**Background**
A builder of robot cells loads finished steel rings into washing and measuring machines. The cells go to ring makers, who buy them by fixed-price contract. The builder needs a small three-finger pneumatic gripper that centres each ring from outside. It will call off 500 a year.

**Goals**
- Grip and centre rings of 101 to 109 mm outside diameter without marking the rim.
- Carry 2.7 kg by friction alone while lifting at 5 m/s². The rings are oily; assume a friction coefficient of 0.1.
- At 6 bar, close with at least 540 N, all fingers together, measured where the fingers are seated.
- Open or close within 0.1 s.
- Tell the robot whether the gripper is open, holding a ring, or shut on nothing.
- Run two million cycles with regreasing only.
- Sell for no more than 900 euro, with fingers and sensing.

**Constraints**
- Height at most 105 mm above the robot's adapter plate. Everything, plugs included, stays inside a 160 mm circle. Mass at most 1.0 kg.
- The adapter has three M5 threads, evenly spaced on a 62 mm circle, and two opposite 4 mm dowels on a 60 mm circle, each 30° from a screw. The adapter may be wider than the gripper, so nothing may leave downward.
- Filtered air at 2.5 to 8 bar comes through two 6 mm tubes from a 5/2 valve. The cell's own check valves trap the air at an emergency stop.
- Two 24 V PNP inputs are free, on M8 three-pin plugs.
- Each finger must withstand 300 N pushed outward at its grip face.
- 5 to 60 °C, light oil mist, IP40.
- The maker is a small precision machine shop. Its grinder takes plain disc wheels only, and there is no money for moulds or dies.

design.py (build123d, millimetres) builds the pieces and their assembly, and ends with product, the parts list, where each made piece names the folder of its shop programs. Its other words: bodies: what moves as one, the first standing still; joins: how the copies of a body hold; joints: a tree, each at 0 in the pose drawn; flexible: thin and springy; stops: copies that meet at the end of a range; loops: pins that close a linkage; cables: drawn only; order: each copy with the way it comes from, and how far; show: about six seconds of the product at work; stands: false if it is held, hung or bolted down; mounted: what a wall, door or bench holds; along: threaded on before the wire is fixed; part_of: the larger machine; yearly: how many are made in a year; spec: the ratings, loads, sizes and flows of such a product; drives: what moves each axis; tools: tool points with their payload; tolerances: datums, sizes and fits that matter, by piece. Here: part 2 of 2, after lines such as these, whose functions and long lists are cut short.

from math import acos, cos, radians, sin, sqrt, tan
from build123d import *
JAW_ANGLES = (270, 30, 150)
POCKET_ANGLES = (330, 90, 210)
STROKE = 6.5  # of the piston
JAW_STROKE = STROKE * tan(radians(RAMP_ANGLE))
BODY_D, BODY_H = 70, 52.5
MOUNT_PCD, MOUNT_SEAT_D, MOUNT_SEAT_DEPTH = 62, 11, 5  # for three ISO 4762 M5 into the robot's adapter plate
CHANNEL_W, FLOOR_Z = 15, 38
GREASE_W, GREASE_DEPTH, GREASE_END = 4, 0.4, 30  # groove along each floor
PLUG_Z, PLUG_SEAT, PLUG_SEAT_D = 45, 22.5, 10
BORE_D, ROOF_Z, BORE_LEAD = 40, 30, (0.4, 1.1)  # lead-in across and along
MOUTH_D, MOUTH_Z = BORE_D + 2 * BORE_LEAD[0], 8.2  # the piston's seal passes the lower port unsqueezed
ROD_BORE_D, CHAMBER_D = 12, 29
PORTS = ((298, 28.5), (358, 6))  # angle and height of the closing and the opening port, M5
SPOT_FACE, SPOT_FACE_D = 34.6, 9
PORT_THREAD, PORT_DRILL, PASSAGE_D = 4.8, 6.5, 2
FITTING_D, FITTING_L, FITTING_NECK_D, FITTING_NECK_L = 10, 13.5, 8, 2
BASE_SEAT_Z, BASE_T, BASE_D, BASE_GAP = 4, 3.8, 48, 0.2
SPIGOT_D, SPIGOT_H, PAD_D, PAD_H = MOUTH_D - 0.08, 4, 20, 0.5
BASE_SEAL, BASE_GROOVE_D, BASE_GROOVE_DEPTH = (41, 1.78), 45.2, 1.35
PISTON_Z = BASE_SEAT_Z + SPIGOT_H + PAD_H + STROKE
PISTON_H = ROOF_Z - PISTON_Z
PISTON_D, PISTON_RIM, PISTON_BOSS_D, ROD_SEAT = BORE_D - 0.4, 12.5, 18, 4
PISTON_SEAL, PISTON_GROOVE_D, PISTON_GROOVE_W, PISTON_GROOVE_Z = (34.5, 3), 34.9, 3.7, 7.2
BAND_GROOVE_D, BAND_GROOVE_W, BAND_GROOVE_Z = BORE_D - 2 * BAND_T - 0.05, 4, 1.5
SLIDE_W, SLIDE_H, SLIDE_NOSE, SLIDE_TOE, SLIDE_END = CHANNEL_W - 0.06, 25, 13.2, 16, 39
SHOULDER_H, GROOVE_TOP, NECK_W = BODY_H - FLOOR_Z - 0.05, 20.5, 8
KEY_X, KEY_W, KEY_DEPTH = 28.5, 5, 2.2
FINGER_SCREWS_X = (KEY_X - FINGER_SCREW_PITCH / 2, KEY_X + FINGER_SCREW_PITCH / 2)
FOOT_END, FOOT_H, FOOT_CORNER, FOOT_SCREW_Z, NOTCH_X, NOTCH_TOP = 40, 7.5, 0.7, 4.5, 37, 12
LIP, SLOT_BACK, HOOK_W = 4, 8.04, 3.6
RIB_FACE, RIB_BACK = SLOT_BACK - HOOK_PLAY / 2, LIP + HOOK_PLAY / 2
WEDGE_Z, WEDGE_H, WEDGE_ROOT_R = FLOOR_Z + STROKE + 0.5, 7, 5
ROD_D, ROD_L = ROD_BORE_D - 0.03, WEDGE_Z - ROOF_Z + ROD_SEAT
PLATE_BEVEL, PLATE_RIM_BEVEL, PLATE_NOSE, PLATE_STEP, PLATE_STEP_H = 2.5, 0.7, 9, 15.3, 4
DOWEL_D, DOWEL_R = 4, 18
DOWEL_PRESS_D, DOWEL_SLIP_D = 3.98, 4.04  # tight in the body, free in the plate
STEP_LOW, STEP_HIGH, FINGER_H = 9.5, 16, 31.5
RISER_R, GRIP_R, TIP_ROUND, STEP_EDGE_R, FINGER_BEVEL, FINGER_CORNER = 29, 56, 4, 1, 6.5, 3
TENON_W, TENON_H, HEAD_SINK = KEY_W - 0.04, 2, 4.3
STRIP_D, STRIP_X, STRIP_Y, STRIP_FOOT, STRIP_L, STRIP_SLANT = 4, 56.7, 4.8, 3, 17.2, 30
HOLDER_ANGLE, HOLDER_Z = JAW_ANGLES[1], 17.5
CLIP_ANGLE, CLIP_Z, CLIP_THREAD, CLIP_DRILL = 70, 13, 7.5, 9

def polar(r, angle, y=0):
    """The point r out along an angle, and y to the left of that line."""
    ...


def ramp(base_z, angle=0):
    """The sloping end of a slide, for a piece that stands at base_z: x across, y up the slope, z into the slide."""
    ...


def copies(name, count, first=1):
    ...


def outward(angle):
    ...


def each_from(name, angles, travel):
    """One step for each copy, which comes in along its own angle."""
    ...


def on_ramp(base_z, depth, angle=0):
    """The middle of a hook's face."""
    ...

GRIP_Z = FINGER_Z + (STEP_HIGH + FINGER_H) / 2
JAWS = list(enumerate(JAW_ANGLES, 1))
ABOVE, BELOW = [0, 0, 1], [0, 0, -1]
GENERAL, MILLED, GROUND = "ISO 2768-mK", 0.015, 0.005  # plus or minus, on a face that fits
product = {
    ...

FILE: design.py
    "order": [
        {"put": ["Body-1"]},
        {"put": ["Rod seal-1"], "from": BELOW, "travel": 40},
        {"put": ["Wedge-1"], "from": ABOVE, "travel": 35},
        # Each slide runs down its rib until it stands on its channel's floor
        *[{"put": [f"Jaw slide-{n}"], "from": list(ramp(0, a).y_dir), "travel": 35} for n, a in JAWS],
        *each_from("Guide plate", POCKET_ANGLES, 35),
        {"put": copies("Dowel", 3), "from": ABOVE, "travel": 20},
        {"put": copies("Guide screw, thread lock", 12), "from": ABOVE, "travel": 25},
        {"group": "piston", "steps": [{"put": ["Piston-1"]}, {"put": ["Piston seal-1"], "from": ABOVE, "travel": 12},
                                      {"put": ["Guide ring-1"], "from": BELOW, "travel": 10}]},
        {"put": ["@piston"], "from": BELOW, "travel": 35},
        {"put": ["Sealing washer-1"], "from": BELOW, "travel": 25},
        {"put": ["Piston bolt, thread lock-1"], "from": BELOW, "travel": 35},
        {"group": "base", "steps": [{"put": ["Base cover-1"]}, {"put": ["Base seal-1"], "from": ABOVE, "travel": 10}]},
        {"put": ["@base"], "from": BELOW, "travel": 15},
        {"put": copies("Base screw, thread lock", 3), "from": BELOW, "travel": 15},
        {"put": copies("Base port plug, thread sealant", 2), "from": BELOW, "travel": 10},
        {"put": ["Centre cover-1"], "from": ABOVE, "travel": 15},
        {"put": copies("Cover screw, thread lock", 3), "from": ABOVE, "travel": 15},
        *each_from("Grease screw, thread lock", JAW_ANGLES, 12),
        *each_from("Grease plug", POCKET_ANGLES, 20),
        *each_from("Purge screw, thread lock", JAW_ANGLES[:1], 15),
        *each_from("Name plate", JAW_ANGLES[:1], 10),
        *[{"put": [f"Air fitting-{n}", f"Release ring-{n}"], "from": outward(a), "travel": 10} for n, (a, _) in enumerate(PORTS, 1)],
        *each_from("Sensor holder", [HOLDER_ANGLE], 15),
        {"put": copies("Holder screw, thread lock", 2), "from": outward(HOLDER_ANGLE), "travel": 20},
        # On the robot, the switches are changed by taking off their holder
        *[{"put": [f"Proximity switch-{n}", f"Switch plug-{n}"], "from": BELOW, "travel": 25} for n in (1, 2)],
        {"put": copies("Switch set screw, thread lock", 2), "from": outward(HOLDER_ANGLE), "travel": 8},
        *each_from("Cable clip", [CLIP_ANGLE], 10),
        *each_from("Clip screw", [CLIP_ANGLE], 12),
        *[step for n, _ in JAWS for step in (
            {"group": f"finger {n}", "steps": [{"put": [f"Finger-{n}"]}, {"put": copies("Grip strip", 2, 2 * n - 1), "from": ABOVE, "travel": 22}]},
            {"put": [f"@finger {n}"], "from": ABOVE, "travel": 15})],
        {"put": copies("Inner finger screw, thread lock", 3) + copies("Outer finger screw, thread lock", 3), "from": ABOVE, "travel": 30},
    ],
    "show": [
        {"move": {"piston": -STROKE}, "seconds": 1},
        {"move": {"piston": -STROKE}, "seconds": 1},
        {"move": {"piston": 0}, "seconds": 1},
        {"move": {"piston": -STROKE}, "seconds": 1},
        {"move": {"piston": -STROKE}, "seconds": 1},
        {"move": {"piston": 0}, "seconds": 1},
    ],
    # Play at the limits: slide 0.02 to 0.10 across and 0.01 to 0.09 in height, hook 0.02 to 0.06, rod 0.03 to 0.06, tenon 0 to 0.08
    "tolerances": {
        "Body": {"general": GENERAL, "datums": [[0, BODY_D / 2 - 8, 0], [0, BORE_D / 2, PISTON_Z]], "features": [
            {"at": [0, BORE_D / 2, PISTON_Z], "size": "H8", "ra": 0.4},
            {"at": [0, MOUTH_D / 2, (BASE_SEAT_Z + MOUTH_Z) / 2], "size": "H8"},
            {"at": [0, ROD_BORE_D / 2, FLOOR_Z - 2], "size": "H7", "position": 0.03, "ra": 0.4},
            {"at": [*polar(KEY_X, JAW_ANGLES[0], GREASE_W), FLOOR_Z], "place": MILLED},
            *[{"at": [*polar(KEY_X, a, y), z], "place": MILLED} for _, a in JAWS for y, z in (
                (-CHANNEL_W / 2, PLUG_Z), (CHANNEL_W / 2, PLUG_Z), (CHANNEL_W / 2 + 1, BODY_H))]]},
        "Wedge": {"general": GENERAL, "datums": [[0, ROD_D / 3, -ROD_L], [0, ROD_D / 2, -ROD_L / 2]], "features": [
            {"at": [0, ROD_D / 2, -ROD_L / 2], "size": "h6", "ra": 0.4},
            *[{"at": on_ramp(WEDGE_Z, depth, a), "place": GROUND, "ra": 0.4} for _, a in JAWS for depth in (RIB_BACK, RIB_FACE)]]},
        "Jaw slide": {"general": GENERAL, "datums": [[KEY_X, 0, 0], [KEY_X, -SLIDE_W / 2, FOOT_H]], "features": [
            *[{"at": [KEY_X, y, z], "place": GROUND, "ra": 0.4} for y, z in ((-SLIDE_W / 2, FOOT_H), (SLIDE_W / 2, FOOT_H), (NECK_W / 2 + 2, SHOULDER_H))],
            *[{"at": on_ramp(FLOOR_Z, depth), "place": GROUND, "ra": 0.4} for depth in (LIP, SLOT_BACK)],
            *[{"at": [KEY_X + way * KEY_W / 2, 0, SLIDE_H - 1], "place": GROUND} for way in (-1, 1)],
            {"at": [SLIDE_NOSE + 2, 0, SLIDE_H], "place": 2 * GROUND}]},
        "Guide plate": {"general": GENERAL, "datums": [[PLATE_STEP, 0, 0]], "features": [
            {"at": [PLATE_STEP, 0, 0], "place": GROUND, "ra": 0.4},
            {"at": [DOWEL_R + DOWEL_SLIP_D / 2, 0, 2], "size": "H7"}]},
        "Piston": {"general": GENERAL, "datums": [[ROD_BORE_D / 3, 0, PISTON_H - ROD_SEAT], [ROD_BORE_D / 2, 0, PISTON_H - 2]], "features": [
            {"at": [ROD_BORE_D / 2, 0, PISTON_H - 2], "size": "H8"},
            {"at": [PISTON_GROOVE_D / 2, 0, PISTON_GROOVE_Z + 2], "size": "h9", "position": 0.03, "ra": 0.8},
            {"at": [BAND_GROOVE_D / 2, 0, BAND_GROOVE_Z + 2], "size": "h8", "position": 0.03}]},
        "Base cover": {"general": GENERAL, "datums": [[BASE_GROOVE_D / 2 + 1, 0, 0], [0, SPIGOT_D / 2, 2]], "features": [
            {"at": [0, SPIGOT_D / 2, 2], "size": "h8"},
            {"at": [0, BASE_GROOVE_D / 2 - 1, -BASE_GROOVE_DEPTH], "place": 0.03, "ra": 1.6}]},
        "Finger": {"general": GENERAL, "datums": [[FINGER_SCREWS_X[1] + 8, 0, 0], [KEY_X - TENON_W / 2, 0, -1]], "features": [
            *[{"at": [KEY_X + way * TENON_W / 2, 0, -1], "place": MILLED} for way in (-1, 1)],
            *[{"at": [STRIP_X, way * STRIP_Y, STEP_HIGH - 1], "d": STRIP_D, "position": 0.05} for way in (-1, 1)]]},
    },
    "spec": {
        "grams": 760,
        "celsius": [5, 60],
        "ip": 40,
        "mates": [["Body-1", f"PCD {MOUNT_PCD}"], ["Body-1", "M5"]],
        # Rated at the slides' tops, where 6 bar gives about 580 N; the strips of these tall fingers get about 475 N.
        # It is the force of the three jaws together, and each gives a third
        "work": [{"drive": "piston", "by": "fluid", "out": "jaw 1", "travel": JAW_STROKE, "newtons": 540, "rated": 686}],
        "loads": [{"in": "Body-1", "bar": 8},
                  *[{"on": f"Finger-{n}", "newtons": 300, "way": outward(a), "at": [*polar(GRIP_R, a), GRIP_Z]} for n, a in JAWS]],
        "flows": [{"of": "air", "bar": 6, "bore": PASSAGE_D, "in": [*polar(SPOT_FACE + FITTING_L, angle), z], "out": [*polar(BORE_D / 2 - 2, angle), z]} for angle, z in PORTS],
    },
}
